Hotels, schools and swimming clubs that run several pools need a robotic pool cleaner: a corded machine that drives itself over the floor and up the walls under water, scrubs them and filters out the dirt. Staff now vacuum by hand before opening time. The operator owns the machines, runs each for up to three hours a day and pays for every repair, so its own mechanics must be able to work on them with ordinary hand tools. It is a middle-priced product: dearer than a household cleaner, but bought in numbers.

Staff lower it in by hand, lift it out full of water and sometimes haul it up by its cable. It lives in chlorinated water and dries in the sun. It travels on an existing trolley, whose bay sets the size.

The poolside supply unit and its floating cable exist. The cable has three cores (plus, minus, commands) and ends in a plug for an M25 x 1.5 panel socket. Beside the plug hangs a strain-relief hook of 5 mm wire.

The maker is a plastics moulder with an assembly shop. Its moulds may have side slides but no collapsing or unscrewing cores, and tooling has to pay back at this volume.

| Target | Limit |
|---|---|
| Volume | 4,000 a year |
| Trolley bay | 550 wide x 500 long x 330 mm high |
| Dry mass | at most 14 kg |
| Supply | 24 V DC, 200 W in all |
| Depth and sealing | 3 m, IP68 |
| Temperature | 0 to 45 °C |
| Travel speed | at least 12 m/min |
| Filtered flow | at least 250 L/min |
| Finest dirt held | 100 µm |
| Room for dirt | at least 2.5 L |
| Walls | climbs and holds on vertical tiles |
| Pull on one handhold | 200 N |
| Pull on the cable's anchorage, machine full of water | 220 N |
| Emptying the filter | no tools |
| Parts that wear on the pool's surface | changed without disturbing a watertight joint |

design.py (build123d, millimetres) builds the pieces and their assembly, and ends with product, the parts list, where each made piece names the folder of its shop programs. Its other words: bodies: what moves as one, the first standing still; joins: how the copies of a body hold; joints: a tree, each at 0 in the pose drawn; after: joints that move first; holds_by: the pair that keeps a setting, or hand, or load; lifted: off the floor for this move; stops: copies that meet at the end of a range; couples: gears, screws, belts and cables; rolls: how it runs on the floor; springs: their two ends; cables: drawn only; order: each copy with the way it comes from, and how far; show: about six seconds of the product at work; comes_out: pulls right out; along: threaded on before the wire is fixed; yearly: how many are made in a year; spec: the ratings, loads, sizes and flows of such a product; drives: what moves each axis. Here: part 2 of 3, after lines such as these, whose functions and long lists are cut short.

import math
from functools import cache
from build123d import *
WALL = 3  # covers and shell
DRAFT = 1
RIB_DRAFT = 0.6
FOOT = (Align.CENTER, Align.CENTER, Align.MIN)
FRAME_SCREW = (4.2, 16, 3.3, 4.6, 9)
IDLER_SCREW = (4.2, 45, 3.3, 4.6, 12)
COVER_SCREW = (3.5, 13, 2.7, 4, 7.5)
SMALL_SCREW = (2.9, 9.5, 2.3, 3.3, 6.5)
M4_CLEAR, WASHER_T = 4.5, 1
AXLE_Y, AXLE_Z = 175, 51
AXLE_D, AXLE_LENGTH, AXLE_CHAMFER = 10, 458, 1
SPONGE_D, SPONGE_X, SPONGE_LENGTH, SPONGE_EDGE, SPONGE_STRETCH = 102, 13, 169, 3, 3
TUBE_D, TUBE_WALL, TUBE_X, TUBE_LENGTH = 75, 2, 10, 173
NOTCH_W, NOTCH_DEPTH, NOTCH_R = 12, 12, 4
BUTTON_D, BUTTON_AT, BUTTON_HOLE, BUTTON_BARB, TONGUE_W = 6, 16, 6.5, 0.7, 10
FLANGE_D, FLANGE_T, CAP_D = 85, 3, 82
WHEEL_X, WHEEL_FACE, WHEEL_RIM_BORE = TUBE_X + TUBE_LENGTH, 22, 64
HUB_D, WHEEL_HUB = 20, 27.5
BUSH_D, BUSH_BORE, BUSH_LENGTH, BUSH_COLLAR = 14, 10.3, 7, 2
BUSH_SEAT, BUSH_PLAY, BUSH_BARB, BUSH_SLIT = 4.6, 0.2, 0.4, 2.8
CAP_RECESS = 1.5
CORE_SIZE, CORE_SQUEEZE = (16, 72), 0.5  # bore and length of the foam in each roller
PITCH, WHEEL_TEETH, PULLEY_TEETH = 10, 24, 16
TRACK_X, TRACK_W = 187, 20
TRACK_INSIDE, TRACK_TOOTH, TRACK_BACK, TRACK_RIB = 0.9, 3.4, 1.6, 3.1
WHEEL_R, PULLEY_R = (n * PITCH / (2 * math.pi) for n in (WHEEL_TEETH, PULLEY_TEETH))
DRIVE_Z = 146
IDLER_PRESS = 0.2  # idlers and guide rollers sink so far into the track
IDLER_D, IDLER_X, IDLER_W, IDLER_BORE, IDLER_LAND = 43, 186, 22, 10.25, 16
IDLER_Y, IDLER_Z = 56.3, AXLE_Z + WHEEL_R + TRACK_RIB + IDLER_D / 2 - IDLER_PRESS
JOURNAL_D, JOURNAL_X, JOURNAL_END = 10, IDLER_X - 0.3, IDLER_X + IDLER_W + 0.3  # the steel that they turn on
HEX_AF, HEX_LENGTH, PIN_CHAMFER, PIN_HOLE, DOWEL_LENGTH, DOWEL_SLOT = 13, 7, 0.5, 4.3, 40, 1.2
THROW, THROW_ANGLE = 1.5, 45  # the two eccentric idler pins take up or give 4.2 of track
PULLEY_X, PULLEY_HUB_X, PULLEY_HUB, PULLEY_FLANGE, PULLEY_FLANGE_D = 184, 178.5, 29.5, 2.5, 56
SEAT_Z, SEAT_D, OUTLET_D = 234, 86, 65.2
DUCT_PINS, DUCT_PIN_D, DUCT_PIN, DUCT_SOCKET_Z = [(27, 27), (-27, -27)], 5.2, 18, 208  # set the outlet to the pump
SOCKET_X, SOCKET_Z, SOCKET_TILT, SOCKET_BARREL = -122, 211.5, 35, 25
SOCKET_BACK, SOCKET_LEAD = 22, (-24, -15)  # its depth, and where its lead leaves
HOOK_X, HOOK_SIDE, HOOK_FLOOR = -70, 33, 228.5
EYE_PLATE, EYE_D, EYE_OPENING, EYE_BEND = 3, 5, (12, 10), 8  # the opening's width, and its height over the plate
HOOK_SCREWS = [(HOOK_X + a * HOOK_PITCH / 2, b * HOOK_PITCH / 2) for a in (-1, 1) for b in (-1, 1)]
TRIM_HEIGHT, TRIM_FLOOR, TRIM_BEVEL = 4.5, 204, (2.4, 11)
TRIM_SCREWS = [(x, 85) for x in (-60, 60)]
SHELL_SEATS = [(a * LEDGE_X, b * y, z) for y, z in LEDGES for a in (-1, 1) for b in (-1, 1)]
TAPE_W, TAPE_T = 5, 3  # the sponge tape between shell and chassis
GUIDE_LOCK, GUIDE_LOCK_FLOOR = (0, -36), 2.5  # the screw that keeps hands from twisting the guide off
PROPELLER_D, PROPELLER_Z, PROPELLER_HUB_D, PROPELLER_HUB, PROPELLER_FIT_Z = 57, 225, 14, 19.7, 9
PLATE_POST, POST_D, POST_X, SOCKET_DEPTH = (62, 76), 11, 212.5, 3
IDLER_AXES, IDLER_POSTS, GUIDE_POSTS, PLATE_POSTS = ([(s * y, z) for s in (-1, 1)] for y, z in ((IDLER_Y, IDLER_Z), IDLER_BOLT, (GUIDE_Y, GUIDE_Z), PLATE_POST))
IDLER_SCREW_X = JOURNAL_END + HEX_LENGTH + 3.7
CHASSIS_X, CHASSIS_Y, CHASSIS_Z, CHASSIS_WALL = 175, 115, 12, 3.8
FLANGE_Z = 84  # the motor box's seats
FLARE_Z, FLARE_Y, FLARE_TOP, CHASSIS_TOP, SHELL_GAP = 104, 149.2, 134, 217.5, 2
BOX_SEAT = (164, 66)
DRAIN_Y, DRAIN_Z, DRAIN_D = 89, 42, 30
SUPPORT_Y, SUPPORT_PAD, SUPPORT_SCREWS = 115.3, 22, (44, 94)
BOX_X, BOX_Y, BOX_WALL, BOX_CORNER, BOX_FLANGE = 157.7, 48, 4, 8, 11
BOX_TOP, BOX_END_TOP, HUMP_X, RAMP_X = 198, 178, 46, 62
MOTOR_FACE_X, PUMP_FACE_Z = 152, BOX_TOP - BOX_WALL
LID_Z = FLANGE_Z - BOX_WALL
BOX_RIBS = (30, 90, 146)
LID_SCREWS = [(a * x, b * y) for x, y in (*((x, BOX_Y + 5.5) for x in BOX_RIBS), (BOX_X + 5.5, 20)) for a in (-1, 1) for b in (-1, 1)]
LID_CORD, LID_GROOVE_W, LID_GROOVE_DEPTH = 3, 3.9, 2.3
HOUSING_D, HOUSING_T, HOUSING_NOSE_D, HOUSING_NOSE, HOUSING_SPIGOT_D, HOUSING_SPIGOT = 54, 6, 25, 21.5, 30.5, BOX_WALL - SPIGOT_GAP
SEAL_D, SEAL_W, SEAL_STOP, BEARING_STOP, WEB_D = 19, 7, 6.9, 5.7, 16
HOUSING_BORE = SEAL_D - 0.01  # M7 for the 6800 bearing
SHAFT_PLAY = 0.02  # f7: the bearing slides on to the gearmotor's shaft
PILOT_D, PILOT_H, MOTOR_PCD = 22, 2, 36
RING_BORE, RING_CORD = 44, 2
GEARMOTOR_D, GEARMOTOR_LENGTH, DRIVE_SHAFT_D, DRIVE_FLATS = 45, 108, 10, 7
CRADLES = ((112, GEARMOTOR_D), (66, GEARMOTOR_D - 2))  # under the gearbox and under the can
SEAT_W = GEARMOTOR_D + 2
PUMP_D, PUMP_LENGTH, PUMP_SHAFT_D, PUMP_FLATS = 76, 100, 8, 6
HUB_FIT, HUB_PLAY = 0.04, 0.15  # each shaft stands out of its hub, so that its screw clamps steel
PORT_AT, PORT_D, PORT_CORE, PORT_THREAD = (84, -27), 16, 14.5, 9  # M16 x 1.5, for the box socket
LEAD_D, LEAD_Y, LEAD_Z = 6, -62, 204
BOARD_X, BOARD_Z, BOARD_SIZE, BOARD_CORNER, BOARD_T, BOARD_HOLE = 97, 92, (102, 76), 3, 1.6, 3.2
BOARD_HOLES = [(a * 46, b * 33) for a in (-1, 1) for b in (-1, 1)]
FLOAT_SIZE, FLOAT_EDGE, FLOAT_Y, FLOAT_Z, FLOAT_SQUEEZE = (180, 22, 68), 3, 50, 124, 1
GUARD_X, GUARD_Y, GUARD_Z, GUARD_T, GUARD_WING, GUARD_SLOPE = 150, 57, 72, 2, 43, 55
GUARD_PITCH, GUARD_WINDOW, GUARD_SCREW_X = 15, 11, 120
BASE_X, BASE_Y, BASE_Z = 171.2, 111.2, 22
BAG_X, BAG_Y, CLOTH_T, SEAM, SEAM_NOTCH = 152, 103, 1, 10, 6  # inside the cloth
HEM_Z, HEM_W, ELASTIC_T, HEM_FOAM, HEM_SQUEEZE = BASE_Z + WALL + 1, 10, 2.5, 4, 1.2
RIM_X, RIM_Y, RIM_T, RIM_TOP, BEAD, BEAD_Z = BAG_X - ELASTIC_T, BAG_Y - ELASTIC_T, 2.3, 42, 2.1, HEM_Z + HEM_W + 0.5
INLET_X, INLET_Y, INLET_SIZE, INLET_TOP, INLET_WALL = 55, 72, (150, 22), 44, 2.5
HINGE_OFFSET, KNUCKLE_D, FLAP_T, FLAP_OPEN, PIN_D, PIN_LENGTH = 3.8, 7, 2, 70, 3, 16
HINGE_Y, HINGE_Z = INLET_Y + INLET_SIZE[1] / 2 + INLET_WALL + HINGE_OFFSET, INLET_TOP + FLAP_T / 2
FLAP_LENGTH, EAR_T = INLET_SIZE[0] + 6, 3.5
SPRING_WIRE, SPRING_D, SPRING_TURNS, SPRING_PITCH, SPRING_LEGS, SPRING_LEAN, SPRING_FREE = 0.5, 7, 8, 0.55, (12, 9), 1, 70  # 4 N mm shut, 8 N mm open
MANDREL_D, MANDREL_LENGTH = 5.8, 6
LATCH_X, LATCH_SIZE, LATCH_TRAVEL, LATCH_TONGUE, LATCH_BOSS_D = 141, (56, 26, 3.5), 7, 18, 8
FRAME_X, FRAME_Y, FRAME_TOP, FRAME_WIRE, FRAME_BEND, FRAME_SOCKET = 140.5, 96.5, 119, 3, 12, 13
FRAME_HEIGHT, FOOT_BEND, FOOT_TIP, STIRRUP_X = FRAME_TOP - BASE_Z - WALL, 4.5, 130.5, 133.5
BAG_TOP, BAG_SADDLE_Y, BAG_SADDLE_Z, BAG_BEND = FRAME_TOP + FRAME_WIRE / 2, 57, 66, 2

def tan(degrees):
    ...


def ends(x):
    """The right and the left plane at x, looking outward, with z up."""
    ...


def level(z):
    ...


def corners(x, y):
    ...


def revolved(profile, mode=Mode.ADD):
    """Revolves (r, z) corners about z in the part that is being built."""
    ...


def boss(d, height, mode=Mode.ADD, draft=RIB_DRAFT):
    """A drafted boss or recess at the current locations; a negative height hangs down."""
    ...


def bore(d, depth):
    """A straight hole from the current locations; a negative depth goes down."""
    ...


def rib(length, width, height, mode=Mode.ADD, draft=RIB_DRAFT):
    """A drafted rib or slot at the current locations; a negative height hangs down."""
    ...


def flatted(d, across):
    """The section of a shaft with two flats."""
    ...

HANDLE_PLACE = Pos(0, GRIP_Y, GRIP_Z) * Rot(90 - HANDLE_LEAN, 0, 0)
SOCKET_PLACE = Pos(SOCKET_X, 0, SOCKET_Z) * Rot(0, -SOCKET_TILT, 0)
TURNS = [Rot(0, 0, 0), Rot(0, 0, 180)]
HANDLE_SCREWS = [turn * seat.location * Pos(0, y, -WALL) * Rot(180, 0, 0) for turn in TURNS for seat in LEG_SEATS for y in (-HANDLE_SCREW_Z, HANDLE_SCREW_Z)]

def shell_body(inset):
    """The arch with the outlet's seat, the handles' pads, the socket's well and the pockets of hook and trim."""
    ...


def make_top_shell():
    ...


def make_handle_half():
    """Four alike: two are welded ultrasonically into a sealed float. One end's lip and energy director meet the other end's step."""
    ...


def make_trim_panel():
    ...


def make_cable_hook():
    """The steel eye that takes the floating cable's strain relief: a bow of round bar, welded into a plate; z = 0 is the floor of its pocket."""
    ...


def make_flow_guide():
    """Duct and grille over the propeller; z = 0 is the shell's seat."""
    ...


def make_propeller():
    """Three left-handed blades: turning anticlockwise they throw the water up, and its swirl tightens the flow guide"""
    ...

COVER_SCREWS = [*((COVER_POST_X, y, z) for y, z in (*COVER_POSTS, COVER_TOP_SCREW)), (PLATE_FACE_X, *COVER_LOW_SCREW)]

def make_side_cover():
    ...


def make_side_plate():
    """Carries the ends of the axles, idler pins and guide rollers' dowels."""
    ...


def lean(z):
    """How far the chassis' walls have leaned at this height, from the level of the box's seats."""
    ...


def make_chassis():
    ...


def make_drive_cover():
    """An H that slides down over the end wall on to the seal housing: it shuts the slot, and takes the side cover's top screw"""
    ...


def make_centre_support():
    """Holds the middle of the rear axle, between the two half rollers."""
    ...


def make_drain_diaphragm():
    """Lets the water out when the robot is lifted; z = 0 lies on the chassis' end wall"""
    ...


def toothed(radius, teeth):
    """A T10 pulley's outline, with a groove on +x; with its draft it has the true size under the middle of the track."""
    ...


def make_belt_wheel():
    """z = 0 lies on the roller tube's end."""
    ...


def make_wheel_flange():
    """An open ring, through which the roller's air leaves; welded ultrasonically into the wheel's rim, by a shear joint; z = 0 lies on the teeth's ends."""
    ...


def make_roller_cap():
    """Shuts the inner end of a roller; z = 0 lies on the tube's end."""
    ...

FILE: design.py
def make_roller_bush():
    """A slit bush that clips into its hub, where the axle keeps it spread; z = 0 is under its collar"""
    r, outside, barb, catch = BUSH_BORE / 2, BUSH_D / 2 - 0.03, BUSH_D / 2 + BUSH_BARB, -BUSH_SEAT - BUSH_PLAY
    with BuildPart() as bush:
        revolved([(r, 0.7 - BUSH_LENGTH), (r + 0.5, -BUSH_LENGTH), (outside - 0.3, -BUSH_LENGTH), (barb, catch - 0.6), (barb, catch), (outside, catch), (outside, 0),
                  (HUB_D / 2 - 0.5, 0), (HUB_D / 2 - 0.5, BUSH_COLLAR), (r + 0.5, BUSH_COLLAR), (r, BUSH_COLLAR - 0.7)])
        with Locations((-HUB_D / 2, 0, -BUSH_LENGTH)):
            rib(HUB_D, BUSH_SLIT + 0.2, BUSH_LENGTH + BUSH_COLLAR, Mode.SUBTRACT)
    return bush.part


def make_roller_tube():
    with BuildPart() as tube:
        Cylinder(TUBE_D / 2, TUBE_LENGTH, align=FOOT)
        bore(TUBE_D - 2 * TUBE_WALL, TUBE_LENGTH)
        with BuildSketch(Plane.YZ):
            with Locations((0, 0), (0, TUBE_LENGTH)):
                RectangleRounded(NOTCH_W, 2 * NOTCH_DEPTH, NOTCH_R)
        extrude(amount=TUBE_D, mode=Mode.SUBTRACT)
        with Locations((0, 0, BUTTON_AT), (0, 0, TUBE_LENGTH - BUTTON_AT)):
            Cylinder(BUTTON_HOLE / 2, 2 * TUBE_D, rotation=(90, 0, 0), mode=Mode.SUBTRACT)
    return tube.part


def make_sponge():
    with BuildPart() as sponge:
        Cylinder(SPONGE_D / 2, SPONGE_LENGTH, align=FOOT)
        fillet(sponge.edges().filter_by(GeomType.CIRCLE), SPONGE_EDGE)
        bore(TUBE_D - SPONGE_STRETCH, SPONGE_LENGTH)
    return sponge.part


def make_roller_float():
    """Closed-cell foam, pushed into the roller tube: it carries the robot's buoyancy close to the wall that it climbs"""
    with BuildPart() as core:
        Cylinder(TUBE_D / 2 - TUBE_WALL + CORE_SQUEEZE, CORE_SIZE[1])
        Cylinder(CORE_SIZE[0] / 2, CORE_SIZE[1], mode=Mode.SUBTRACT)
    return core.part


def make_axle():
    with BuildPart() as axle:
        Cylinder(AXLE_D / 2, AXLE_LENGTH)
        chamfer(axle.edges().filter_by(GeomType.CIRCLE), AXLE_CHAMFER)
    return axle.part


def track_line(out):
    """The track's line in (y, z), so far outside its pitch line: from the top of the drive pulley, under the rear idler, round the rear wheel and back."""
    back = IDLER_D / 2 - IDLER_PRESS + TRACK_RIB
    dy, dz = IDLER_Y, IDLER_Z - DRIVE_Z
    angle = math.atan2(dz, dy) + math.acos((PULLEY_R + back) / math.hypot(dy, dz))
    cos, sin, top, low = math.cos(angle), math.sin(angle), AXLE_Z + WHEEL_R + out, AXLE_Z - WHEEL_R - out
    leave, meet = ((PULLEY_R + out) * cos, DRIVE_Z + (PULLEY_R + out) * sin), (IDLER_Y - (back - out) * cos, IDLER_Z - (back - out) * sin)
    with BuildLine() as line:
        TangentArc((0, DRIVE_Z + PULLEY_R + out), leave, tangent=(1, 0))
        run = Line(leave, meet)
        TangentArc(meet, (IDLER_Y, top), tangent=run % 1)
        Line((IDLER_Y, top), (AXLE_Y, top))
        TangentArc((AXLE_Y, top), (AXLE_Y, low), tangent=(1, 0))
        Line((AXLE_Y, low), (0, low))
    return Wire(line.edges())


@cache
def track_marks(each):
    """Places along the pitch line, so many to a tooth, with +y outward."""
    line = track_line(0)
    count = round(2 * line.length / PITCH) * each
    marks = []
    for k in range(count // 2 + 1):
        at, way = line @ (2 * k / count), line % (2 * k / count)
        angle = math.degrees(math.atan2(way.Y, way.X))
        marks += [Pos(s * at.X, at.Y) * Rot(0, 0, s * angle) for s in ((1, -1) if 0 < 2 * k < count else (1,))]
    return marks


def wheel_angle(y):
    """The turn at which the wheel at y has a groove on the track's outermost tooth."""
    tooth = max(track_marks(1), key=lambda mark: mark.position.X * y).position
    return math.degrees(math.atan2(tooth.Y - AXLE_Z, tooth.X - y))


def make_track():
    """Drawn in the plane of its run; its cords lie on the pitch line."""
    with BuildPart() as track:
        with BuildSketch():
            for out, mode in ((TRACK_BACK, Mode.ADD), (-TRACK_INSIDE, Mode.SUBTRACT)):
                with BuildLine():
                    add(track_line(out))
                    mirror(about=Plane.YZ)
                make_face(mode=mode)
            with Locations(track_marks(1)):
                Polygon((-1.75, -TRACK_TOOTH), (1.75, -TRACK_TOOTH), (2.8, -TRACK_INSIDE + 0.4), (-2.8, -TRACK_INSIDE + 0.4), align=None)
            with Locations(track_marks(2)):
                Polygon((-1.85, TRACK_BACK - 0.4), (1.85, TRACK_BACK - 0.4), (1.6, TRACK_RIB), (-1.6, TRACK_RIB), align=None)
        extrude(amount=TRACK_W)
    return track.part


def make_drive_pulley(broached=True):
    """Its long hub is broached parallel, and bears the peak torque on the shaft's flats at 18 MPa"""
    hub, top = PULLEY_HUB_X - PULLEY_X, PULLEY_HUB_X + PULLEY_HUB - PULLEY_X
    face = top - PULLEY_FLANGE
    with BuildPart() as pulley:
        extrude(level(PULLEY_FLANGE) * toothed(PULLEY_R, PULLEY_TEETH), amount=face, taper=RIB_DRAFT)
        with Locations((0, 0, top)):
            boss(2 * PULLEY_R - 12, -face, Mode.SUBTRACT)
        Cylinder(PULLEY_FLANGE_D / 2, PULLEY_FLANGE, align=FOOT)
        for length in (top, hub):
            extrude(flatted(DRIVE_SHAFT_D + 6.5, DRIVE_FLATS + 6.5), amount=length, taper=RIB_DRAFT)
        with Locations((0, 0, PULLEY_FLANGE)):
            with PolarLocations(PULLEY_R / 2 + 0.2, 4):
                rib(PULLEY_R - 11, 2, face - 5)
        extrude(level(hub) * flatted(DRIVE_SHAFT_D + 1, DRIVE_FLATS + 1), amount=1, taper=40, mode=Mode.SUBTRACT)
        if broached:
            extrude(level(hub) * flatted(DRIVE_SHAFT_D + HUB_FIT, DRIVE_FLATS + HUB_FIT), amount=PULLEY_HUB, mode=Mode.SUBTRACT)
        else:
            for z, way in ((hub, 1), (top, -1)):
                extrude(level(z) * flatted(DRIVE_SHAFT_D - 0.2, DRIVE_FLATS - 0.2), amount=way * PULLEY_HUB / 2, taper=RIB_DRAFT, mode=Mode.SUBTRACT)
    return pulley.part


def make_pulley_flange():
    """Keeps the track on the pulley, and is alike from both sides"""
    r, half = PULLEY_FLANGE_D / 2, PULLEY_FLANGE / 2
    with BuildPart() as flange:
        revolved([(0, -half), (PULLEY_R - 0.5, -half), (r, 0.5 - half), (r, half - 0.5), (PULLEY_R - 0.5, half), (0, half)])
        extrude(flatted(DRIVE_SHAFT_D + 0.2, DRIVE_FLATS + 0.2), amount=half, both=True, mode=Mode.SUBTRACT)
    return flange.part


def make_idler():
    """Tension idler and guide roller, alike from both ends"""
    r, hole, half = IDLER_D / 2, IDLER_BORE / 2, IDLER_W / 2
    with BuildPart() as idler:
        revolved([(hole, 0), (r, 0), (r - 0.13, half - 0.8), (r - 0.9, half), (r - 2.5, half), (r - 2.7, 1.25), (hole + 2.7, 1.25), (hole + 2.5, half), (hole + 0.5, half), (hole + 0.05, half - 0.5),
                  (hole, IDLER_LAND / 2)])
        with PolarLocations((r + hole) / 2, 6):
            rib(r - hole - 3, 1.6, half - 2)
        mirror(about=Plane.XY)
    return idler.part


def make_idler_pin():
    """An eccentric: a spanner turns it about its screw until the track has 40 N, and the screw then clamps it between chassis and side plate"""
    journal = JOURNAL_END - JOURNAL_X
    with BuildPart() as pin:
        Cylinder(JOURNAL_D / 2, journal, align=FOOT)
        chamfer(pin.edges().sort_by(Axis.Z)[0], PIN_CHAMFER)
        with BuildSketch(level(journal)):
            RegularPolygon(HEX_AF / 2, 6, major_radius=False)
        extrude(amount=HEX_LENGTH)
        with Locations((THROW, 0)):
            bore(PIN_HOLE, journal + HEX_LENGTH)
    return pin.part


# ---------------------------------------------------------------- motor unit

MOTOR_SEATS = [*(plane.location * Pos(0, DRIVE_Z) for plane in ends(MOTOR_FACE_X + BOX_WALL)), Pos(0, 0, BOX_TOP)]
MOTOR_HOLES = corners(*[MOTOR_PCD / 2 * math.sqrt(0.5)] * 2)


@cache
def box_body(inset):
    roof = [(200, FLANGE_Z), (200, BOX_END_TOP - inset), (RAMP_X - 0.48 * inset, BOX_END_TOP - inset), (HUMP_X - 0.48 * inset, BOX_TOP - inset)]
    with BuildPart() as body:
        with BuildSketch(level(FLANGE_Z)):
            RectangleRounded(2 * (BOX_X - inset), 2 * (BOX_Y - inset), BOX_CORNER - inset)
        extrude(amount=BOX_TOP - FLANGE_Z + 1, taper=DRAFT)
        with BuildSketch(Plane.XZ) as side:
            Polygon(*roof, *[(-x, z) for x, z in roof[::-1]], align=None)
            fillet(side.vertices().filter_by(lambda v: abs(v.X) < 100), 6)
        extrude(amount=60, both=True, mode=Mode.INTERSECT)
        fillet(body.edges().filter_by(lambda e: e.bounding_box().min.Z > DRIVE_Z and (abs(e.center().Y) > 5 or abs(e.center().X) > 100)), 1 if inset else 3)
    return body.part


def spigot_hole():
    """The hole for a seal housing's spigot, with a notch for each screw."""
    with BuildSketch() as hole:
        Circle(HOUSING_SPIGOT_D / 2 + 0.1)
        for x, y in MOTOR_HOLES:
            SlotCenterPoint((x / 2, y / 2), (x, y), M4_CLEAR)
    return hole.sketch


def make_motor_box(machined=True):
    """Sealed, open downward; after moulding the gearmotors' seats are milled flat, and the socket's port is tapped."""
    with BuildPart() as box:
        add(box_body(0))
        with BuildSketch(level(FLANGE_Z)):
            RectangleRounded(2 * (BOX_X + BOX_FLANGE), 2 * (BOX_Y + BOX_FLANGE), 6)
            with Locations(corners(BOX_SEAT[0], BOX_SEAT[1] - 8)):
                SlotCenterToCenter(16, 13, rotation=90)
        extrude(amount=BOX_WALL, taper=DRAFT)
        with Locations([(x, y, FLANGE_Z + BOX_WALL) for x, y in LID_SCREWS]):
            boss(COVER_SCREW[4], 8.5)
        high, far = BOX_END_TOP - 6, BOX_FLANGE - 0.5
        for places, reach, top in ((BOX_RIBS[:1], FLOAT_Y - BOX_Y + FLOAT_SQUEEZE + 0.6, high), (BOX_RIBS[:1], far, FLOAT_Z + FLOAT_SQUEEZE), (BOX_RIBS[1:], far, high)):  # ribs: the floats' backs, seats and end stops
            with Locations([(a, b, FLANGE_Z + BOX_WALL) for x in places for a, b in corners(x, BOX_Y + reach / 2 - 2)]):
                rib(3.2, reach + 4, top - FLANGE_Z - BOX_WALL)
        with Locations([(0, s * (BOX_Y + far - 2), FLANGE_Z + BOX_WALL) for s in (-1, 1)]):
            rib(2 * BOX_RIBS[0], 3.6, FLOAT_Z + FLOAT_SQUEEZE - FLANGE_Z - BOX_WALL)
        add(box_body(BOX_WALL), mode=Mode.SUBTRACT)
        with Locations([(s * (MOTOR_FACE_X + 0.5), 0, BOX_END_TOP - 2) for s in (-1, 1)]):  # seats of the gearmotors
            rib(2.6, SEAT_W, DRIVE_Z - SEAT_W / 2 - BOX_END_TOP + 2)
        for x, d in CRADLES:  # the box is built open side up: the gearmotors lie in cradles, and the pump stands between four ribs
            with BuildPart():
                with Locations([(s * x, 0, BOX_END_TOP - BOX_WALL + 0.5) for s in (-1, 1)]):
                    rib(2.6, d - 5, -16)
                with Locations((0, 0, DRIVE_Z)):
                    Cylinder(d / 2 + 0.2, 2 * BOX_X, rotation=(0, 90, 0), mode=Mode.SUBTRACT)
        with BuildPart():
            with Locations([(x, y, PUMP_FACE_Z + 0.5) for x, y in corners(20, BOX_Y - 11)]):
                rib(2.6, 14, -10)
            with Locations((0, 0, PUMP_FACE_Z - 10)):
                boss(PUMP_D + 0.8, 11, Mode.SUBTRACT, DRAFT)
        with Locations([(x, y, BOX_TOP) for x, y in DUCT_PINS]):
            boss(DUCT_PIN_D, DUCT_PIN)
        if machined:
            with Locations([(s * (MOTOR_FACE_X - 2), 0, DRIVE_Z - 1) for s in (-1, 1)]):
                Box(4, SEAT_W + 1, SEAT_W + 2, mode=Mode.SUBTRACT)
        with Locations((*PORT_AT, BOX_END_TOP - 1)):
            boss(PORT_D + 7, 1 - PORT_THREAD)
        with Locations((*PORT_AT, BOX_END_TOP)):
            bore(PORT_D if machined else PORT_CORE - 0.5, -PORT_THREAD)
        with Locations(MOTOR_SEATS):
            bore(HOUSING_D + 1, 3)
        with BuildSketch(*[Plane(seat) for seat in MOTOR_SEATS]):
            add(spigot_hole())
        extrude(amount=-BOX_WALL - 1, mode=Mode.SUBTRACT)
        with BuildSketch(*[Plane(seat) for seat in MOTOR_SEATS]):
            Circle(RING_BORE / 2 + 1.25 * RING_CORD)
            Circle(RING_BORE / 2 - 0.1 * RING_CORD, mode=Mode.SUBTRACT)
        extrude(amount=-0.75 * RING_CORD, mode=Mode.SUBTRACT)
        with Locations([(x, y, FLANGE_Z) for x, y in LID_SCREWS]):
            bore(COVER_SCREW[2], 10.5)
        with Locations([(x, y, FLANGE_Z) for x, y in corners(*BOX_SEAT)]):
            bore(FRAME_SCREW[3], BOX_WALL)
    return box.part


def rim_line(inset):
    """The outline of the motor box's rim."""
    with BuildSketch() as outline:
        RectangleRounded(2 * (BOX_X - inset), 2 * (BOX_Y - inset), BOX_CORNER - inset)
    return outline.sketch


def make_box_lid():
    """z = 0 is its face against the box."""
    screws = [(x, 0, -BOX_WALL) for x in (-GUARD_SCREW_X, GUARD_SCREW_X)]
    posts = [(BOARD_X + x, y) for x, y in BOARD_HOLES]
    with BuildPart() as lid:
        with BuildSketch():
            RectangleRounded(2 * (BOX_X + BOX_FLANGE), 2 * (BOX_Y + BOX_FLANGE), 6)
        extrude(amount=-BOX_WALL, taper=2)
        with BuildSketch():
            add(rim_line(BOX_WALL / 2 - LID_GROOVE_W / 2))
            add(rim_line(BOX_WALL / 2 + LID_GROOVE_W / 2), mode=Mode.SUBTRACT)
        extrude(amount=-LID_GROOVE_DEPTH, mode=Mode.SUBTRACT)
        with BuildSketch():  # the lip that centres it in the box
            add(rim_line(BOX_WALL + 0.3))
            add(rim_line(BOX_WALL + 2.5), mode=Mode.SUBTRACT)
        extrude(amount=2.8)
        with Locations([(x, 0) for x in (-120, -50, 70, 120)]):
            rib(2.4, 2 * (BOX_Y - BOX_WALL - 2), 2.5)
        with Locations(posts):
            boss(SMALL_SCREW[4], BOARD_Z - FLANGE_Z)
        with Locations([(x, y, BOARD_Z - FLANGE_Z) for x, y in posts]):
            bore(SMALL_SCREW[2], -9)
        with Locations(screws):
            boss(SMALL_SCREW[4], GUARD_Z + GUARD_T - LID_Z)
        with Locations([(x, y, GUARD_Z + GUARD_T - FLANGE_Z) for x, y, _ in screws]):
            bore(SMALL_SCREW[2], 8.4)
        with Locations(LID_SCREWS):
            bore(COVER_SCREW[3], -BOX_WALL)
    return lid.part


def make_seal_housing():
    """One for each motor shaft; z = 0 lies on the box. Its flange seats on the box and squeezes the O-ring; its spigot centres the motor and, bedded in
    heat paste, leads the heat to the water. A web stops the 6800 bearing from one side and two 19 mm lip seals from the other."""
    with BuildPart() as housing:
        revolved(HOUSING_OUTSIDE + HOUSING_INSIDE[::-1])
        with Locations(MOTOR_HOLES):
            bore(M4_CLEAR, HOUSING_T)
    return housing.part


HOUSING_EDGE, PILOT_FLOOR = 0.5, PILOT_H + 0.3 - BOX_WALL
HOUSING_OUTSIDE = [(HOUSING_SPIGOT_D / 2 - HOUSING_EDGE, -HOUSING_SPIGOT), (HOUSING_SPIGOT_D / 2, HOUSING_EDGE - HOUSING_SPIGOT), (HOUSING_SPIGOT_D / 2, 0), (HOUSING_D / 2 - HOUSING_EDGE, 0),
                   (HOUSING_D / 2, HOUSING_EDGE), (HOUSING_D / 2, HOUSING_T - HOUSING_EDGE), (HOUSING_D / 2 - HOUSING_EDGE, HOUSING_T), (HOUSING_NOSE_D / 2, HOUSING_T),
                   (HOUSING_NOSE_D / 2, HOUSING_NOSE - HOUSING_EDGE), (HOUSING_NOSE_D / 2 - HOUSING_EDGE, HOUSING_NOSE)]
HOUSING_INSIDE = [(PILOT_D / 2 + HOUSING_EDGE, -HOUSING_SPIGOT), (PILOT_D / 2, HOUSING_EDGE - HOUSING_SPIGOT), (PILOT_D / 2, PILOT_FLOOR), (SEAL_D / 2 + HOUSING_EDGE, PILOT_FLOOR),
                  (HOUSING_BORE / 2, PILOT_FLOOR + 2 * HOUSING_EDGE), (HOUSING_BORE / 2, BEARING_STOP), (WEB_D / 2, BEARING_STOP),
                  (WEB_D / 2, SEAL_STOP), (HOUSING_BORE / 2, SEAL_STOP), (HOUSING_BORE / 2, HOUSING_NOSE - 2 * HOUSING_EDGE), (SEAL_D / 2 + HOUSING_EDGE, HOUSING_NOSE)]


def make_control_board():
    with BuildPart() as board:
        with BuildSketch():
            RectangleRounded(*BOARD_SIZE, BOARD_CORNER)
            with Locations(BOARD_HOLES):
                Circle(BOARD_HOLE / 2, mode=Mode.SUBTRACT)
        extrude(amount=BOARD_T)
    return board.part


def make_float():
    """Closed-cell foam, wedged between the motor box's ribs and the shell's fingers; with two, and the rollers' foam, the robot weighs 0.43 kg in water"""
    with BuildPart() as block:
        with BuildSketch(Plane.YZ):
            RectangleRounded(*FLOAT_SIZE[1:], FLOAT_EDGE)
        extrude(amount=FLOAT_SIZE[0] / 2, both=True)
    return block.part


def guard_line(up):
    """The guard's floor and wings in (y, z), from its underside (0) to its top (1)."""
    foot = [(GUARD_Y - 0.7 * up, GUARD_T * up), (GUARD_Y + GUARD_WING, GUARD_WING * tan(GUARD_SLOPE) + 3 * up)]
    return [*[(-y, z) for y, z in foot[::-1]], *foot]


def make_motor_guard():
    """The folded grid that keeps bag and fingers from the motor unit; z = 0 is its underside."""
    columns = [k * GUARD_PITCH for k in range(-9, 10)]
    with BuildPart() as guard:
        with BuildSketch(Plane.YZ):
            Polygon(*guard_line(0), *guard_line(1)[::-1], align=None)
        extrude(amount=GUARD_X, both=True)
        with BuildSketch():
            with Locations([(x, k * GUARD_PITCH) for x in columns for k in range(-3, 4) if (abs(x), k) != (GUARD_SCREW_X, 0)]):
                Rectangle(GUARD_WINDOW, GUARD_WINDOW)
            with Locations([(x, s * (GUARD_Y + 6.5 + k * 9.5)) for x in columns for k in range(4) for s in (-1, 1)]):
                Rectangle(GUARD_WINDOW, 6)
            with Locations([(s * GUARD_SCREW_X, 0) for s in (-1, 1)]):
                Circle(SMALL_SCREW[3] / 2)
        extrude(amount=80, mode=Mode.SUBTRACT)
    return guard.part


# ---------------------------------------------------------------- base plate and bag

INLETS = [turn * Pos(INLET_X, INLET_Y) for turn in TURNS]
HINGES = [turn * Pos(INLET_X, HINGE_Y, HINGE_Z) for turn in TURNS]
LATCHES = [turn * Pos(LATCH_X, 0, BASE_Z) for turn in TURNS]
LATCH_GRIP = LATCH_SIZE[2] + 0.6


def stirrup_windows():
    """The rooms of the hoops' feet, which are moulded through the plate from below."""
    with BuildPart() as windows:
        with Locations([(x, y, BASE_Z) for x, y in corners(STIRRUP_X, FRAME_Y - 0.1)]):
            rib(4.2, FRAME_WIRE + 0.8, WALL + FRAME_WIRE + 0.2, draft=3)
    return windows.part


def make_base_plate():
    top, (length, width), middle = BASE_Z + WALL, INLET_SIZE, BASE_Z + WALL / 2
    with BuildPart() as base:
        with BuildSketch(level(BASE_Z)):
            RectangleRounded(2 * BASE_X, 2 * BASE_Y, 3)
        extrude(amount=WALL)
        for out, low, high, draft in ((BEAD, top, HEM_Z, 0), (0, HEM_Z, BEAD_Z, 0), (BEAD, BEAD_Z, RIM_TOP - 3, 0), (BEAD, RIM_TOP - 3, RIM_TOP, 30)):
            with Locations((0, 0, low)):  # the rim, whose bead keeps the hem's elastic in its groove
                rib(2 * (RIM_X + out), 2 * (RIM_Y + out), high - low, draft=draft)
        with Locations((0, 0, RIM_TOP)):
            rib(2 * (RIM_X - RIM_T) + 0.4, 2 * (RIM_Y - RIM_T) + 0.4, top - RIM_TOP, Mode.SUBTRACT)
        with Locations([(x, 0, top) for x in (-90, 0, 90)]):
            rib(2, 2 * (INLET_Y - width / 2 - 8), 7)
        with Locations((0, 0, top)):
            rib(2 * (LATCH_X - 1), 2, 7)
        with Locations([inlet * Pos(0, 0, middle) for inlet in INLETS]):  # throats above, lips below
            for z in (INLET_TOP, CHASSIS_Z):
                rib(length + 2 * INLET_WALL + 0.4, width + 2 * INLET_WALL + 0.4, z - middle)
        for z in (INLET_TOP, CHASSIS_Z):
            with Locations([inlet * Pos(0, 0, z) for inlet in INLETS]):
                spread = 2 * abs(z - middle) * tan(RIB_DRAFT)
                rib(length + spread, width + spread, middle - z, Mode.SUBTRACT)
        ears = [hinge * Pos(s * (FLAP_LENGTH + EAR_T + 1) / 2, 0) for hinge in HINGES for s in (-1, 1)]
        with Locations([ear * Pos(0, 0, top - HINGE_Z) for ear in ears]):
            rib(EAR_T + 0.4, KNUCKLE_D + 0.4, HINGE_Z - top + KNUCKLE_D / 2 + 0.5)
        for sides, x, y, size in (((-1, 1), 4.5, 0, (9, 2)), ((-1,), 0, (RIM_Y - 1 - HINGE_Y) / 2, (2, RIM_Y - 1 - HINGE_Y))):  # the ears' gussets
            with Locations([hinge * Pos(s * ((FLAP_LENGTH + EAR_T + 1) / 2 + x), y, top - HINGE_Z) for hinge in HINGES for s in sides]):
                rib(*size, 15)
        with Locations([ear * Rot(0, 90, 0) * Pos(0, 0, -EAR_T / 2 - 0.3) for ear in ears]):
            bore(PIN_D + 0.3, EAR_T + 0.6)
        with Locations([(x, y, top) for x, y in corners((STIRRUP_X + RIM_X - 1) / 2, FRAME_Y - FRAME_WIRE / 2 - 1.3)]):  # each hoop's leg stands between a fence and the rim
            rib(RIM_X - STIRRUP_X - 1, 2.2, FRAME_SOCKET)
        with Locations([(x, y, top) for x, y in corners(STIRRUP_X, FRAME_Y - 0.5)]):  # and its foot hooks under a stirrup
            rib(3, FRAME_WIRE + 4, FRAME_WIRE + 3.5)
        add(stirrup_windows(), mode=Mode.SUBTRACT)
        with Locations(LATCHES):
            boss(LATCH_BOSS_D, -LATCH_GRIP)
            boss(LATCH_BOSS_D, 10)
            with Locations([(-3, s * (LATCH_SIZE[1] / 2 + 1.3)) for s in (-1, 1)]):
                rib(44, 2, -LATCH_SIZE[2])
            with Locations((0, 0, -LATCH_GRIP)):
                bore(COVER_SCREW[2], 12.6)
    return base.part


def make_inlet_flap():
    """The origin is the middle of its hinge."""
    reach = HINGE_OFFSET + INLET_SIZE[1] + 2 * INLET_WALL + 0.5
    with BuildPart() as flap:
        with Locations((0, -reach / 2 + 0.75)):
            Box(FLAP_LENGTH, reach + 1.5, FLAP_T)
        with BuildSketch(*[Plane.YZ.offset(x) for x in (-FLAP_LENGTH / 2, FLAP_LENGTH / 2 - 14)]):  # knuckles, with tails that stop on the throat
            Circle(KNUCKLE_D / 2)
            with Locations(Rot(0, 0, FLAP_OPEN)):
                Polygon((0, 0), (1 - HINGE_OFFSET, -2), (0.2 - HINGE_OFFSET, -8), (2.4 - HINGE_OFFSET, -8), (2, -2), align=None)
        extrude(amount=14)
        with Locations(((MANDREL_LENGTH - FLAP_LENGTH) / 2, 10 - HINGE_OFFSET)):  # one knuckle ends in the closing spring's mandrel
            Box(MANDREL_LENGTH, 20, 20, mode=Mode.SUBTRACT)
        with Locations(Plane.YZ.offset(-FLAP_LENGTH / 2)):
            Cylinder(MANDREL_D / 2, MANDREL_LENGTH, align=FOOT)
        with Locations(((MANDREL_LENGTH - FLAP_LENGTH) / 2, -HINGE_OFFSET - 1.1, FLAP_T / 2)):  # the lug that the spring's leg presses on
            rib(MANDREL_LENGTH, 2.2, SPRING_LEGS[1])
        with Locations(ends(FLAP_LENGTH / 2)):
            bore(PIN_D - 0.1, EAR_T + 0.5 - PIN_LENGTH)
    return flap.part


SPRING_X, SPRING_RUN = MANDREL_LENGTH - FLAP_LENGTH / 2 - 0.7, SPRING_TURNS * SPRING_PITCH
SPRING_LEG_PLACES = [Pos(0, -SPRING_D / 2, -SPRING_LEGS[0]), Pos(-SPRING_RUN, 0) * Rot(SPRING_LEAN, 0, 0) * Pos(0, -SPRING_D / 2)]


def make_flap_spring():
    """Shuts its flap in any attitude: one leg bears on the throat, the other on the flap's lug."""
    with BuildPart() as spring:
        with BuildSketch(Plane.YZ.offset(SPRING_WIRE / 2)):
            Circle((SPRING_D + SPRING_WIRE) / 2)
            Circle((SPRING_D - SPRING_WIRE) / 2, mode=Mode.SUBTRACT)
        extrude(amount=-SPRING_RUN - SPRING_WIRE)
        for place, length in zip(SPRING_LEG_PLACES, SPRING_LEGS):
            with Locations(place):
                Cylinder(SPRING_WIRE / 2 - 0.01, length, align=FOOT)
    return spring.part


def make_latch():
    """The origin is the base plate's boss, with the latch shut."""
    length, width, thick = LATCH_SIZE
    tip = CHASSIS_X + 1.5 - LATCH_X
    with BuildPart() as latch:
        with BuildSketch():
            with Locations((tip - length / 2 - 6, 0)):
                RectangleRounded(length - 12, width, 3)
            with Locations((tip - 8, 0)):
                RectangleRounded(16, LATCH_TONGUE, 2)
        extrude(amount=-thick, taper=DRAFT)
        chamfer(latch.faces().sort_by(Axis.X)[-1].edges().sort_by(Axis.Z)[0], 1)
        with BuildSketch():
            with Locations((LATCH_TRAVEL / 2, 0)):
                SlotCenterToCenter(LATCH_TRAVEL, LATCH_BOSS_D + 0.2)
        extrude(amount=-thick, taper=-DRAFT, mode=Mode.SUBTRACT)
        with Locations([(tip - length + 3 + 4 * k, 0, -thick) for k in range(3)]):
            rib(1.8, width - 6, -3, draft=5)
    return latch.part


def make_bag_frame():
    """A hoop of hard-drawn wire, sprung open to hook its feet under the stirrups; a pull on it draws them further in. z = 0 lies on the base plate."""
    half = [(FOOT_TIP, FRAME_WIRE / 2), (FRAME_X, FRAME_WIRE / 2), (FRAME_X, FRAME_HEIGHT)]
    with BuildPart() as frame:
        with BuildLine(Plane.XZ):
            FilletPolyline(*half, *[(-x, z) for x, z in half[::-1]], radius=(FOOT_BEND, FRAME_BEND, FRAME_BEND, FOOT_BEND))
        with BuildSketch(Plane.YZ.offset(FOOT_TIP)):
            with Locations((0, FRAME_WIRE / 2)):
                Circle(FRAME_WIRE / 2)
        sweep()
    return frame.part


BAG_SHOULDER_Y = BAG_SADDLE_Y + (BAG_TOP - BAG_SADDLE_Z) / tan(GUARD_SLOPE)


def bag_corners(out):
    """Half of the saddle that the bag forms round the motor guard, from the hem inward, so far outside the cloth's inner face."""
    shift = out * tan(GUARD_SLOPE / 2)
    return [(BAG_Y + out, HEM_Z), (BAG_Y + out, BAG_TOP + out), (BAG_SHOULDER_Y - shift, BAG_TOP + out), (BAG_SADDLE_Y - shift, BAG_SADDLE_Z + out)]


def bag_section(out):
    half = bag_corners(out)
    with BuildSketch() as section:
        Polygon(*half, *[(-y, z) for y, z in half[::-1]], align=None)
        fillet(section.vertices().group_by(Axis.Y)[1], BAG_BEND + CLOTH_T - out)
        fillet(section.vertices().group_by(Axis.Y)[-1], BAG_BEND + out)
    return section.sketch


def make_filter_bag_saddle():
    with BuildPart() as saddle:
        with BuildSketch(Plane.YZ):
            add(bag_section(CLOTH_T))
            add(bag_section(0), mode=Mode.SUBTRACT)
        extrude(amount=BAG_X, both=True)
    return saddle.part

def bag_seams():
    """The end panel's sewn edges in (y, z), anticlockwise from the hem; the allowance is notched at the corners."""
    _, top, shoulder, floor = (Vector(corner) for corner in bag_corners(0))
    slope = (floor - shoulder).normalized()
    half = [(Vector(BAG_Y, RIM_TOP), top - (0, BAG_BEND + 0.5)), (top - (BAG_BEND + 0.5, 0), shoulder + (1.5, 0)), (shoulder + 1.5 * slope, floor - SEAM_NOTCH * slope)]
    middle = floor - (SEAM_NOTCH, 0)
    return [*half, (middle, Vector(-middle.X, middle.Y)), *[(Vector(-b.X, b.Y), Vector(-a.X, a.Y)) for a, b in half[::-1]]]


def make_filter_bag_end():
    """Its seam allowance is turned over the saddle's edge, and stitched through."""
    with BuildPart() as panel:
        extrude(bag_section(0), amount=CLOTH_T)
        for a, b in bag_seams():
            way = (b - a).normalized()
            with BuildSketch(Plane(a - (0, 0, CLOTH_T), x_dir=(way.Y, -way.X, 0), z_dir=-way)):  # x outward, y up
                Circle(2 * CLOTH_T)
                Circle(CLOTH_T, mode=Mode.SUBTRACT)
                Rectangle(SEAM, SEAM, align=Align.MIN, mode=Mode.INTERSECT)
                with Locations((CLOTH_T, 0)):
                    Rectangle(CLOTH_T, SEAM - CLOTH_T, align=(Align.MIN, Align.MAX))
            extrude(amount=-(b - a).length)
    return panel.part


# ---------------------------------------------------------------- bought parts


def screw(d, length, head_d, head_h, point):
    """A cross-recessed pan head screw."""
    with BuildPart() as part:
        revolved([(0, -length), (d / 2 - min(point, 0.4 * d), -length), (d / 2, point - length), (d / 2, 0), (head_d / 2, 0), (head_d / 2, head_h / 2), (0.45 * head_d, 0.75 * head_h), (0.32 * head_d, head_h), (0, head_h)])
        with Locations((0, 0, head_h)):
            with PolarLocations(0, 2, angular_range=180):
                rib(0.55 * head_d, 0.14 * head_d, -0.55 * head_h, Mode.SUBTRACT, 5)
    return part.part


def tapping_screw(size):
    return screw(size[0], size[1], 1.9 * size[0], 0.83 * size[0], 0.8 * size[0])


def washer(hole, outside, thick):
    with BuildPart() as part:
        Cylinder(outside / 2, thick, align=FOOT)
        bore(hole, thick)
    return part.part


def lip_seal(shaft):
    """A spring-loaded radial shaft seal, its main lip toward +z and its second lip at the back."""
    r, outside = shaft / 2, SEAL_D / 2 + 0.05
    with BuildPart() as seal:
        revolved([(r + 0.4, 0), (outside, 0), (outside, SEAL_W), (outside - 1.2, SEAL_W), (outside - 1.2, 1.6), (r + 1.6, 1.6), (r + 1.8, SEAL_W - 1), (r + 0.5, SEAL_W - 1), (r - 0.2, SEAL_W - 2.2), (r + 0.5, 2.5),
                  (r + 0.5, 1.2), (r - 0.1, 0.4)])
    return seal.part


def make_o_ring():
    with BuildPart() as ring:
        Torus((RING_BORE + RING_CORD) / 2, RING_CORD / 2)
    return ring.part


def make_lid_ring():
    with BuildPart() as ring:
        with BuildSketch(Plane.YZ):
            with Locations((BOX_Y - BOX_WALL / 2, 0)):
                Circle(LID_CORD / 2)
        sweep(path=rim_line(BOX_WALL / 2).wire())
    return ring.part


def motor_case(profile, shaft):
    """A motor's case below its face at z = 0, with its pilot and four M4 holes."""
    with BuildPart() as case:
        revolved([(0, -20), (shaft / 2 + 0.1, -20), (shaft / 2 + 0.1, PILOT_H), (PILOT_D / 2 - 0.03, PILOT_H), (PILOT_D / 2 - 0.03, 0), *profile, (0, profile[-1][1])])
        with Locations(MOTOR_HOLES):
            bore(4, -8)
    return case.part


def motor_shaft(d, flats, shoulder, tip):
    """A motor's shaft, with two flats from the shoulder on and an M4 hole in its tip."""
    with BuildPart() as shaft:
        revolved([(0, -19.5), (d / 2, -19.5), (d / 2, tip - 0.5), (d / 2 - 0.5, tip), (0, tip)])
        with Locations([(s * (flats + d) / 2, 0, shoulder) for s in (-1, 1)]):
            Box(d, d, tip, align=FOOT, mode=Mode.SUBTRACT)
        with Locations((0, 0, tip)):
            bore(4, -12)
    return shaft.part


DRIVE_TIP, PUMP_TIP = PULLEY_HUB_X + PULLEY_HUB + PULLEY_FLANGE + HUB_PLAY - MOTOR_FACE_X, PROPELLER_Z + PROPELLER_HUB + HUB_PLAY - PUMP_FACE_Z


def make_gearmotor():
    """Planetary gearbox, motor can and encoder cap."""
    r, end = GEARMOTOR_D / 2, -GEARMOTOR_LENGTH
    return motor_case([(r, 0), (r, -42), (r - 2, -42), (r - 2, -44), (r - 1, -44), (r - 1, end + 11), (r - 3, end + 11), (r - 3, end + 1), (r - 4, end)], DRIVE_SHAFT_D)


def make_pump_motor():
    r, end = PUMP_D / 2, -PUMP_LENGTH
    return motor_case([(r - 2, 0), (r, -2), (r, -11), (r - 0.6, -11), (r - 0.6, end + 20), (r, end + 20), (r, end + 6), (r - 2, end + 4), (13, end + 4), (12, end)], PUMP_SHAFT_D)


def make_box_socket():
    """Sealed panel socket with an O-ring under its hexagon; z = 0 lies on the box."""
    with BuildPart() as socket:
        with BuildSketch():
            RegularPolygon(10, 6, major_radius=False)
        extrude(amount=4)
        revolved([(0, -PORT_THREAD), (PORT_D / 2, -PORT_THREAD), (PORT_D / 2, 13), (6, 13), (6, 5), (0, 5)])
    return socket.part


def make_lead_plug():
    """Angled plug with its coupling nut; its lead leaves along +x. z = 0 lies on the box."""
    with BuildPart() as plug:
        revolved([(0, 5), (5.9, 5), (5.9, 13), (PORT_D / 2, 13), (PORT_D / 2, 5), (10.5, 5), (10.5, 17), (7.5, 18), (7.5, 32), (6, 34), (0, 34)])
        with Locations(Plane.YZ * Pos(0, LEAD_Z - BOX_END_TOP)):
            boss(13, 28, draft=4)
    return plug.part


def make_cable_socket():
    """Panel socket that goes in from behind; its lead is moulded on, and leaves sideways. z = 0 lies on the well's floor."""
    r = SOCKET_BARREL / 2
    with BuildPart() as socket:
        revolved([(0, -SOCKET_BACK), (9, -SOCKET_BACK), (10, 1 - SOCKET_BACK), (10, -WALL - 3), (r + 4, -WALL - 3), (r + 4, -WALL), (r, -WALL), (r, 28),
                  (12, 30), (11.7, 43), (11, 44), (9.6, 44), (9.3, 24), (0, 24)])
        with Locations(Plane.XZ * Pos(0, SOCKET_LEAD[1])):
            boss(12, -SOCKET_LEAD[0], draft=4)
        with Locations((0, 0, 24)):  # three pins and their key
            with PolarLocations(4.5, 3):
                Cylinder(1.25, 9, align=FOOT)
            with Locations((-9, 0)):
                Box(2.4, 2, 12, align=FOOT)
    return socket.part


def make_socket_nut():
    """The socket's collar nut."""
    r = SOCKET_BARREL / 2
    with BuildPart() as nut:
        revolved([(r, 0), (18.5, 0), (18.5, 4), (16, 4), (16, 6), (17.5, 6), (17.5, 21), (16.5, 25), (13, 28), (r, 28)])
    return nut.part


def make_desiccant():
    with BuildPart() as pack:
        Box(60, 50, 12, align=FOOT)
        fillet(pack.edges(), 4)
    return pack.part


def hem_band(out, thick):
    """A tape that is sewn all round the bag's hem, so far outside the cloth's inner face."""
    with BuildPart() as band:
        with BuildSketch():
            Rectangle(2 * (BAG_X + out + thick), 2 * (BAG_Y + out + thick))
            Rectangle(2 * (BAG_X + out), 2 * (BAG_Y + out), mode=Mode.SUBTRACT)
        extrude(amount=HEM_W)
    return band.part


def make_hull_seal():
    """Sponge tape, stuck into the shell where it meets the chassis' end walls and flares, so that the pump draws only through the bag"""
    end = CHASSIS_X + 0.5
    with BuildPart() as tape:
        with Locations((0, 0, FLARE_TOP - TAPE_W)):
            Box(2 * end, 400, 200, align=FOOT)
        with Locations((0, 0, FLARE_TOP)):
            Box(2 * (end - TAPE_W), 400, 200, align=FOOT, mode=Mode.SUBTRACT)
        add(shell_body(WALL), mode=Mode.INTERSECT)
        add(shell_body(WALL + TAPE_T), mode=Mode.SUBTRACT)
    return tape.part


def make_dowel():
    with BuildPart() as dowel:
        Cylinder(JOURNAL_D / 2, DOWEL_LENGTH, align=FOOT)
        chamfer(dowel.edges().filter_by(GeomType.CIRCLE), PIN_CHAMFER)
    return dowel.part


def make_hinge_pin():
    with BuildPart() as pin:
        Cylinder(PIN_D / 2, PIN_LENGTH, align=FOOT)
        chamfer(pin.edges().filter_by(GeomType.CIRCLE), 0.3)
        with Locations((0, 0, PIN_LENGTH)):  # three grooves, whose raised lips bite into the flap
            with PolarLocations(PIN_D / 2, 3):
                bore(0.5, -PIN_LENGTH / 2)
    return pin.part


# ---------------------------------------------------------------- places; the right side comes first, and the left is the same turned about z

FLIP = Rot(180, 0, 0)


def on_sides(x, points):
    """Places at (y, z) on the right side, looking outward, and then their twins on the left."""
    return [turn * Plane.YZ.offset(x).location * Pos(y, z) for turn in TURNS for y, z in points]


def across(x, y, z):
    return on_sides(x, [(y, z)])


ROLLERS = [turn * Plane.YZ.location * Pos(y, AXLE_Z) * Rot(0, 0, wheel_angle(y)) for turn in TURNS for y in (-AXLE_Y, AXLE_Y)]
DRIVES = [place * Rot(0, 0, 90) for place in across(0, 0, DRIVE_Z)]
SHAFT_TIPS = [*across(MOTOR_FACE_X + DRIVE_TIP, 0, DRIVE_Z), Pos(0, 0, PUMP_FACE_Z + PUMP_TIP)]

if __name__ == "__main__":
    frame_screw, idler_screw, cover_screw, small_screw = (tapping_screw(size) for size in (FRAME_SCREW, IDLER_SCREW, COVER_SCREW, SMALL_SCREW))
    motor_screw, shaft_screw = screw(4, 16, 8, 3.1, 0.48), screw(4, 10, 8, 3.1, 0.48)
    handle_half, trim_panel, side_cover, side_plate = make_handle_half(), make_trim_panel(), make_side_cover(), make_side_plate()
    drive_cover, centre_support, diaphragm = make_drive_cover(), make_centre_support(), make_drain_diaphragm()
    sponge, tube, wheel, flange, cap, bush = make_sponge(), make_roller_tube(), make_belt_wheel(), make_wheel_flange(), make_roller_cap(), make_roller_bush()
    axle, track, pulley, idler = make_axle(), make_track(), make_drive_pulley(), make_idler()
    pulley_flange, idler_pin, dowel, roller_float, flap_spring = make_pulley_flange(), make_idler_pin(), make_dowel(), make_roller_float(), make_flap_spring()
    gearmotor, drive_shaft = make_gearmotor(), motor_shaft(DRIVE_SHAFT_D - SHAFT_PLAY, DRIVE_FLATS, PULLEY_HUB_X - MOTOR_FACE_X, DRIVE_TIP)
    housing, o_ring, drive_seal, pump_seal = make_seal_housing(), make_o_ring(), lip_seal(DRIVE_SHAFT_D), lip_seal(PUMP_SHAFT_D)
    inner_ring, outer_ring = washer(10, 12.9, 5), washer(13.1, 19, 5)
    seal_washer, shaft_washer, wave_washer, latch_washer = washer(4.9, 8.6, WASHER_T), washer(4.3, 12, 1), washer(8.4, 16, 0.5), washer(3.7, 16, 1)
    foam, flap, pin, latch, hoop, bag_end = make_float(), make_inlet_flap(), make_hinge_pin(), make_latch(), make_bag_frame(), make_filter_bag_end()
    assembly = Compound(children=[
        Pos(0, 0, 0) * make_chassis(),  # Chassis-1
        Pos(0, 0, 0) * make_top_shell(),  # Top shell-1
        Pos(0, 0, 0) * make_hull_seal(),  # Hull seal-1
        *[turn * HANDLE_PLACE * Rot(0, angle, 0) * handle_half for turn in TURNS for angle in (0, 180)],  # Handle half
        *[place * frame_screw for place in HANDLE_SCREWS],  # Handle screw
        *[turn * trim_panel for turn in TURNS],  # Trim panel
        *[turn * Pos(x, y, TRIM_FLOOR - WALL) * FLIP * small_screw for turn in TURNS for x, y in TRIM_SCREWS],  # Trim screw
        Pos(HOOK_X, 0, HOOK_FLOOR) * make_cable_hook(),  # Cable hook-1
        *[Pos(x, y, HOOK_FLOOR + EYE_PLATE) * frame_screw for x, y in HOOK_SCREWS],  # Hook screw
        SOCKET_PLACE * make_cable_socket(),  # Cable socket-1
        SOCKET_PLACE * make_socket_nut(),  # Socket nut-1
        Pos(0, 0, SEAT_Z) * make_flow_guide(),  # Flow guide-1
        Pos(*GUIDE_LOCK, SEAT_Z + GUIDE_LOCK_FLOOR) * small_screw,  # Flow guide screw-1
        *[Pos(x, y, z - 3.68) * FLIP * frame_screw for x, y, z in SHELL_SEATS],  # Shell screw
        *[turn * side_cover for turn in TURNS],  # Side cover
        *[turn * Plane.YZ.offset(x + WALL).location * Pos(y, z) * cover_screw for turn in TURNS for x, y, z in COVER_SCREWS],  # Cover screw
        *[turn * side_plate for turn in TURNS],  # Side plate
        *[place * frame_screw for place in on_sides(POST_X + WALL, PLATE_POSTS)],  # Plate screw
        *[place * idler_screw for place in on_sides(IDLER_SCREW_X, IDLER_POSTS)],  # Idler screw
        *[turn * drive_cover for turn in TURNS],  # Drive cover
        *[turn * centre_support for turn in TURNS],  # Centre support
        *[turn * Pos(0, CHASSIS_Y - CHASSIS_WALL + lean(z) - 0.03, z) * Rot(90, 0, 0) * cover_screw for turn in TURNS for z in SUPPORT_SCREWS],  # Support screw
        *[place * diaphragm for place in on_sides(CHASSIS_X, [(-DRAIN_Y, DRAIN_Z), (DRAIN_Y, DRAIN_Z)])],  # Drain diaphragm
        *[Pos(0, y, AXLE_Z) * Rot(0, 90, 0) * axle for y in (-AXLE_Y, AXLE_Y)],  # Axle
        *[place * Pos(0, 0, SPONGE_X) * sponge for place in ROLLERS],  # Sponge
        *[place * Pos(0, 0, TUBE_X) * tube for place in ROLLERS],  # Roller tube
        *[place * Pos(0, 0, TUBE_X + TUBE_LENGTH / 2) * roller_float for place in ROLLERS],  # Roller float
        *[place * Pos(0, 0, TUBE_X) * cap for place in ROLLERS],  # Roller cap
        *[place * Pos(0, 0, WHEEL_X) * wheel for place in ROLLERS],  # Belt wheel
        *[place * Pos(0, 0, WHEEL_X + FLANGE_T + WHEEL_FACE) * flange for place in ROLLERS],  # Wheel flange
        *[place * end * bush for end in (Pos(0, 0, WHEEL_X + WHEEL_HUB), Pos(0, 0, TUBE_X - FLANGE_T + CAP_RECESS) * FLIP) for place in ROLLERS],  # Roller bush
        *[place * track for place in across(TRACK_X, 0, 0)],  # Track
        *[place * Pos(0, 0, PULLEY_X) * pulley for place in DRIVES],  # Drive pulley
        *[place * Pos(0, 0, PULLEY_HUB_X + PULLEY_HUB + PULLEY_FLANGE / 2) * pulley_flange for place in DRIVES],  # Pulley flange
        *[place * Rot(0, 0, angle) * idler_pin for place, angle in zip(on_sides(JOURNAL_X, IDLER_AXES), 2 * (THROW_ANGLE - 180, -THROW_ANGLE))],  # Idler pin
        *[place * dowel for place in on_sides(CHASSIS_X, GUIDE_POSTS)],  # Guide dowel
        *[place * idler for place in on_sides(IDLER_X + IDLER_W / 2, IDLER_AXES)],  # Tension idler
        *[place * idler for place in on_sides(IDLER_X + IDLER_W / 2, GUIDE_POSTS)],  # Guide roller
        Pos(0, 0, 0) * make_motor_box(),  # Motor box-1
        *[Pos(x, y, FLANGE_Z + BOX_WALL) * frame_screw for x, y in corners(*BOX_SEAT)],  # Box screw
        Pos(0, 0, FLANGE_Z) * make_box_lid(),  # Box lid-1
        Pos(0, 0, FLANGE_Z - LID_GROOVE_DEPTH / 2) * make_lid_ring(),  # Lid O-ring-1
        *[Pos(x, y, LID_Z) * FLIP * cover_screw for x, y in LID_SCREWS],  # Lid screw
        *[place * Pos(0, 0, MOTOR_FACE_X) * gearmotor for place in DRIVES],  # Gearmotor
        *[place * Pos(0, 0, MOTOR_FACE_X) * drive_shaft for place in DRIVES],  # Gearmotor shaft
        Pos(0, 0, PUMP_FACE_Z) * make_pump_motor(),  # Pump motor-1
        Pos(0, 0, PUMP_FACE_Z) * motor_shaft(PUMP_SHAFT_D, PUMP_FLATS, PROPELLER_Z + 1.5 - PUMP_FACE_Z, PUMP_TIP),  # Pump motor shaft-1
        *[seat * housing for seat in MOTOR_SEATS],  # Seal housing
        *[seat * Pos(0, 0, -0.375 * RING_CORD) * o_ring for seat in MOTOR_SEATS],  # Housing O-ring
        *[seat * Pos(x, y, HOUSING_T) * seal_washer for seat in MOTOR_SEATS for x, y in MOTOR_HOLES],  # Sealing washer
        *[seat * Pos(x, y, HOUSING_T + WASHER_T) * motor_screw for seat in MOTOR_SEATS for x, y in MOTOR_HOLES],  # Motor screw with thread lock
        *[seat * Pos(0, 0, SEAL_STOP + k * SEAL_W) * drive_seal for seat in MOTOR_SEATS[:2] for k in (0, 1)],  # Drive shaft seal
        *[seat * Pos(0, 0, BEARING_STOP - 5) * outer_ring for seat in MOTOR_SEATS[:2]],  # Bearing outer ring
        *[seat * Pos(0, 0, BEARING_STOP - 5) * inner_ring for seat in MOTOR_SEATS[:2]],  # Bearing inner ring
        *[MOTOR_SEATS[2] * Pos(0, 0, SEAL_STOP + k * SEAL_W) * pump_seal for k in (0, 1)],  # Pump shaft seal
        Pos(0, 0, PROPELLER_Z) * make_propeller(),  # Propeller-1
        *[place * shaft_washer for place in SHAFT_TIPS],  # Shaft washer
        *[place * Pos(0, 0, 1) * shaft_screw for place in SHAFT_TIPS],  # Shaft screw with thread lock
        Pos(*PORT_AT, BOX_END_TOP) * make_box_socket(),  # Box socket-1
        Pos(*PORT_AT, BOX_END_TOP) * make_lead_plug(),  # Lead plug-1
        Pos(BOARD_X, 0, BOARD_Z) * make_control_board(),  # Control board-1
        *[Pos(BOARD_X + x, y, BOARD_Z + BOARD_T) * small_screw for x, y in BOARD_HOLES],  # Board screw
        Pos(-85, 0, FLANGE_Z) * make_desiccant(),  # Desiccant pack-1
        *[turn * Pos(0, FLOAT_Y + FLOAT_SIZE[1] / 2, FLOAT_Z + FLOAT_SIZE[2] / 2) * foam for turn in TURNS],  # Float
        Pos(0, 0, GUARD_Z) * make_motor_guard(),  # Motor guard-1
        *[Pos(x, 0, GUARD_Z) * FLIP * small_screw for x in (-GUARD_SCREW_X, GUARD_SCREW_X)],  # Guard screw
        Pos(0, 0, 0) * make_base_plate(),  # Base plate-1
        *[place * flap for place in HINGES],  # Inlet flap
        *[place * Pos(SPRING_X, 0) * flap_spring for place in HINGES],  # Flap spring
        *[place * end.location * FLIP * pin for place in HINGES for end in ends(FLAP_LENGTH / 2 + EAR_T + 0.5)],  # Hinge pin
        *[place * latch for place in LATCHES],  # Latch
        *[place * Pos(0, 0, -LATCH_GRIP + 0.05) * wave_washer for place in LATCHES],  # Wave washer
        *[place * Pos(0, 0, -LATCH_GRIP) * FLIP * latch_washer for place in LATCHES],  # Latch washer
        *[place * Pos(0, 0, -LATCH_GRIP - 1) * FLIP * cover_screw for place in LATCHES],  # Latch screw
        *[Pos(0, y, BASE_Z + WALL) * hoop for y in (-FRAME_Y, FRAME_Y)],  # Bag frame
        Pos(0, 0, 0) * make_filter_bag_saddle(),  # Filter bag saddle-1
        *[place * bag_end for place in across(BAG_X, 0, 0)],  # Filter bag end
        Pos(0, 0, HEM_Z) * hem_band(-ELASTIC_T, ELASTIC_T),  # Hem elastic-1
        Pos(0, 0, HEM_Z) * hem_band(CLOTH_T, HEM_FOAM),  # Hem seal-1
    ])

# ---------------------------------------------------------------- the product

BLUE, BLACK, WHITE, STEEL = "#2b86d6 plastic", "#2a2a2c plastic", "white plastic", "stainless steel"
UP, DOWN, OUT = [0, 0, 1], [0, 0, -1], [[1, 0, 0], [-1, 0, 0]]
SIDES = ("right", "left")
ROLLER_NAMES = ("right front roller", "right rear roller", "left rear roller", "left front roller")
DRIVE_SPEED = 420  # degrees a second at the pulley: 15 m/min at the sponges


def copies(name, *numbers):
    """Copies 1 to n, or from the first number to the second."""
    first, last = numbers if len(numbers) == 2 else (1, numbers[0])
    return [f"{name}-{k}" for k in range(first, last + 1)]


def made(folder, material, finish, **more):
    return {"folder": folder, "material": material, "finish": finish, **more}


def tapping(size):
    return {"bought": f"TAPPING {size[0]}x{size[1]}", "material": "stainless steel 316", "finish": STEEL}


def tapped(points, z, depth):
    return [{"male": False, "d": 4, "pitch": 0.7, "from": [x, y, z], "to": [x, y, z - depth]} for x, y in points]


def put(names, way=None, travel=30, **more):
    return {"put": [names] if isinstance(names, str) else names, **({"from": list(way), "travel": travel} if way else {}), **more}


def group(name, *steps):
    return {"group": name, "steps": list(steps)}


def hinge(name, place, axis=(1, 0, 0), on="frame", **more):
    return {"name": name, "type": "hinge", "on": on, "moves": name, "at": list(place.position), "axis": list(axis), **more}


def normal(place, way=1):
    return list(Plane(place).z_dir * way)


GEARMOTOR = "DC gear motor 45 mm, 24 V 20 W, 51:1, 70 rpm, with Hall encoder and suppression capacitors"
PUMP_MOTOR = "DC motor 76 mm, 24 V 130 W, 2900 rpm, with suppression capacitors"
SOCKET = "IP68 panel socket M25, rear-mounted, 3 poles, 15 A, with its lead moulded on at right angles"
SEAL = "twin-lip radial shaft seal {}x19x7 NBR, with a stainless spring, packed with grease"
WHEELS = [(f"{side} {kind} {k + 1}", f"{piece}-{2 * n + k + 1}", on_sides(IDLER_X, posts)[2 * n + k], n)
          for kind, piece, posts in (("idler", "Tension idler", IDLER_AXES), ("guide roller", "Guide roller", GUIDE_POSTS)) for n, side in enumerate(SIDES) for k in (0, 1)]
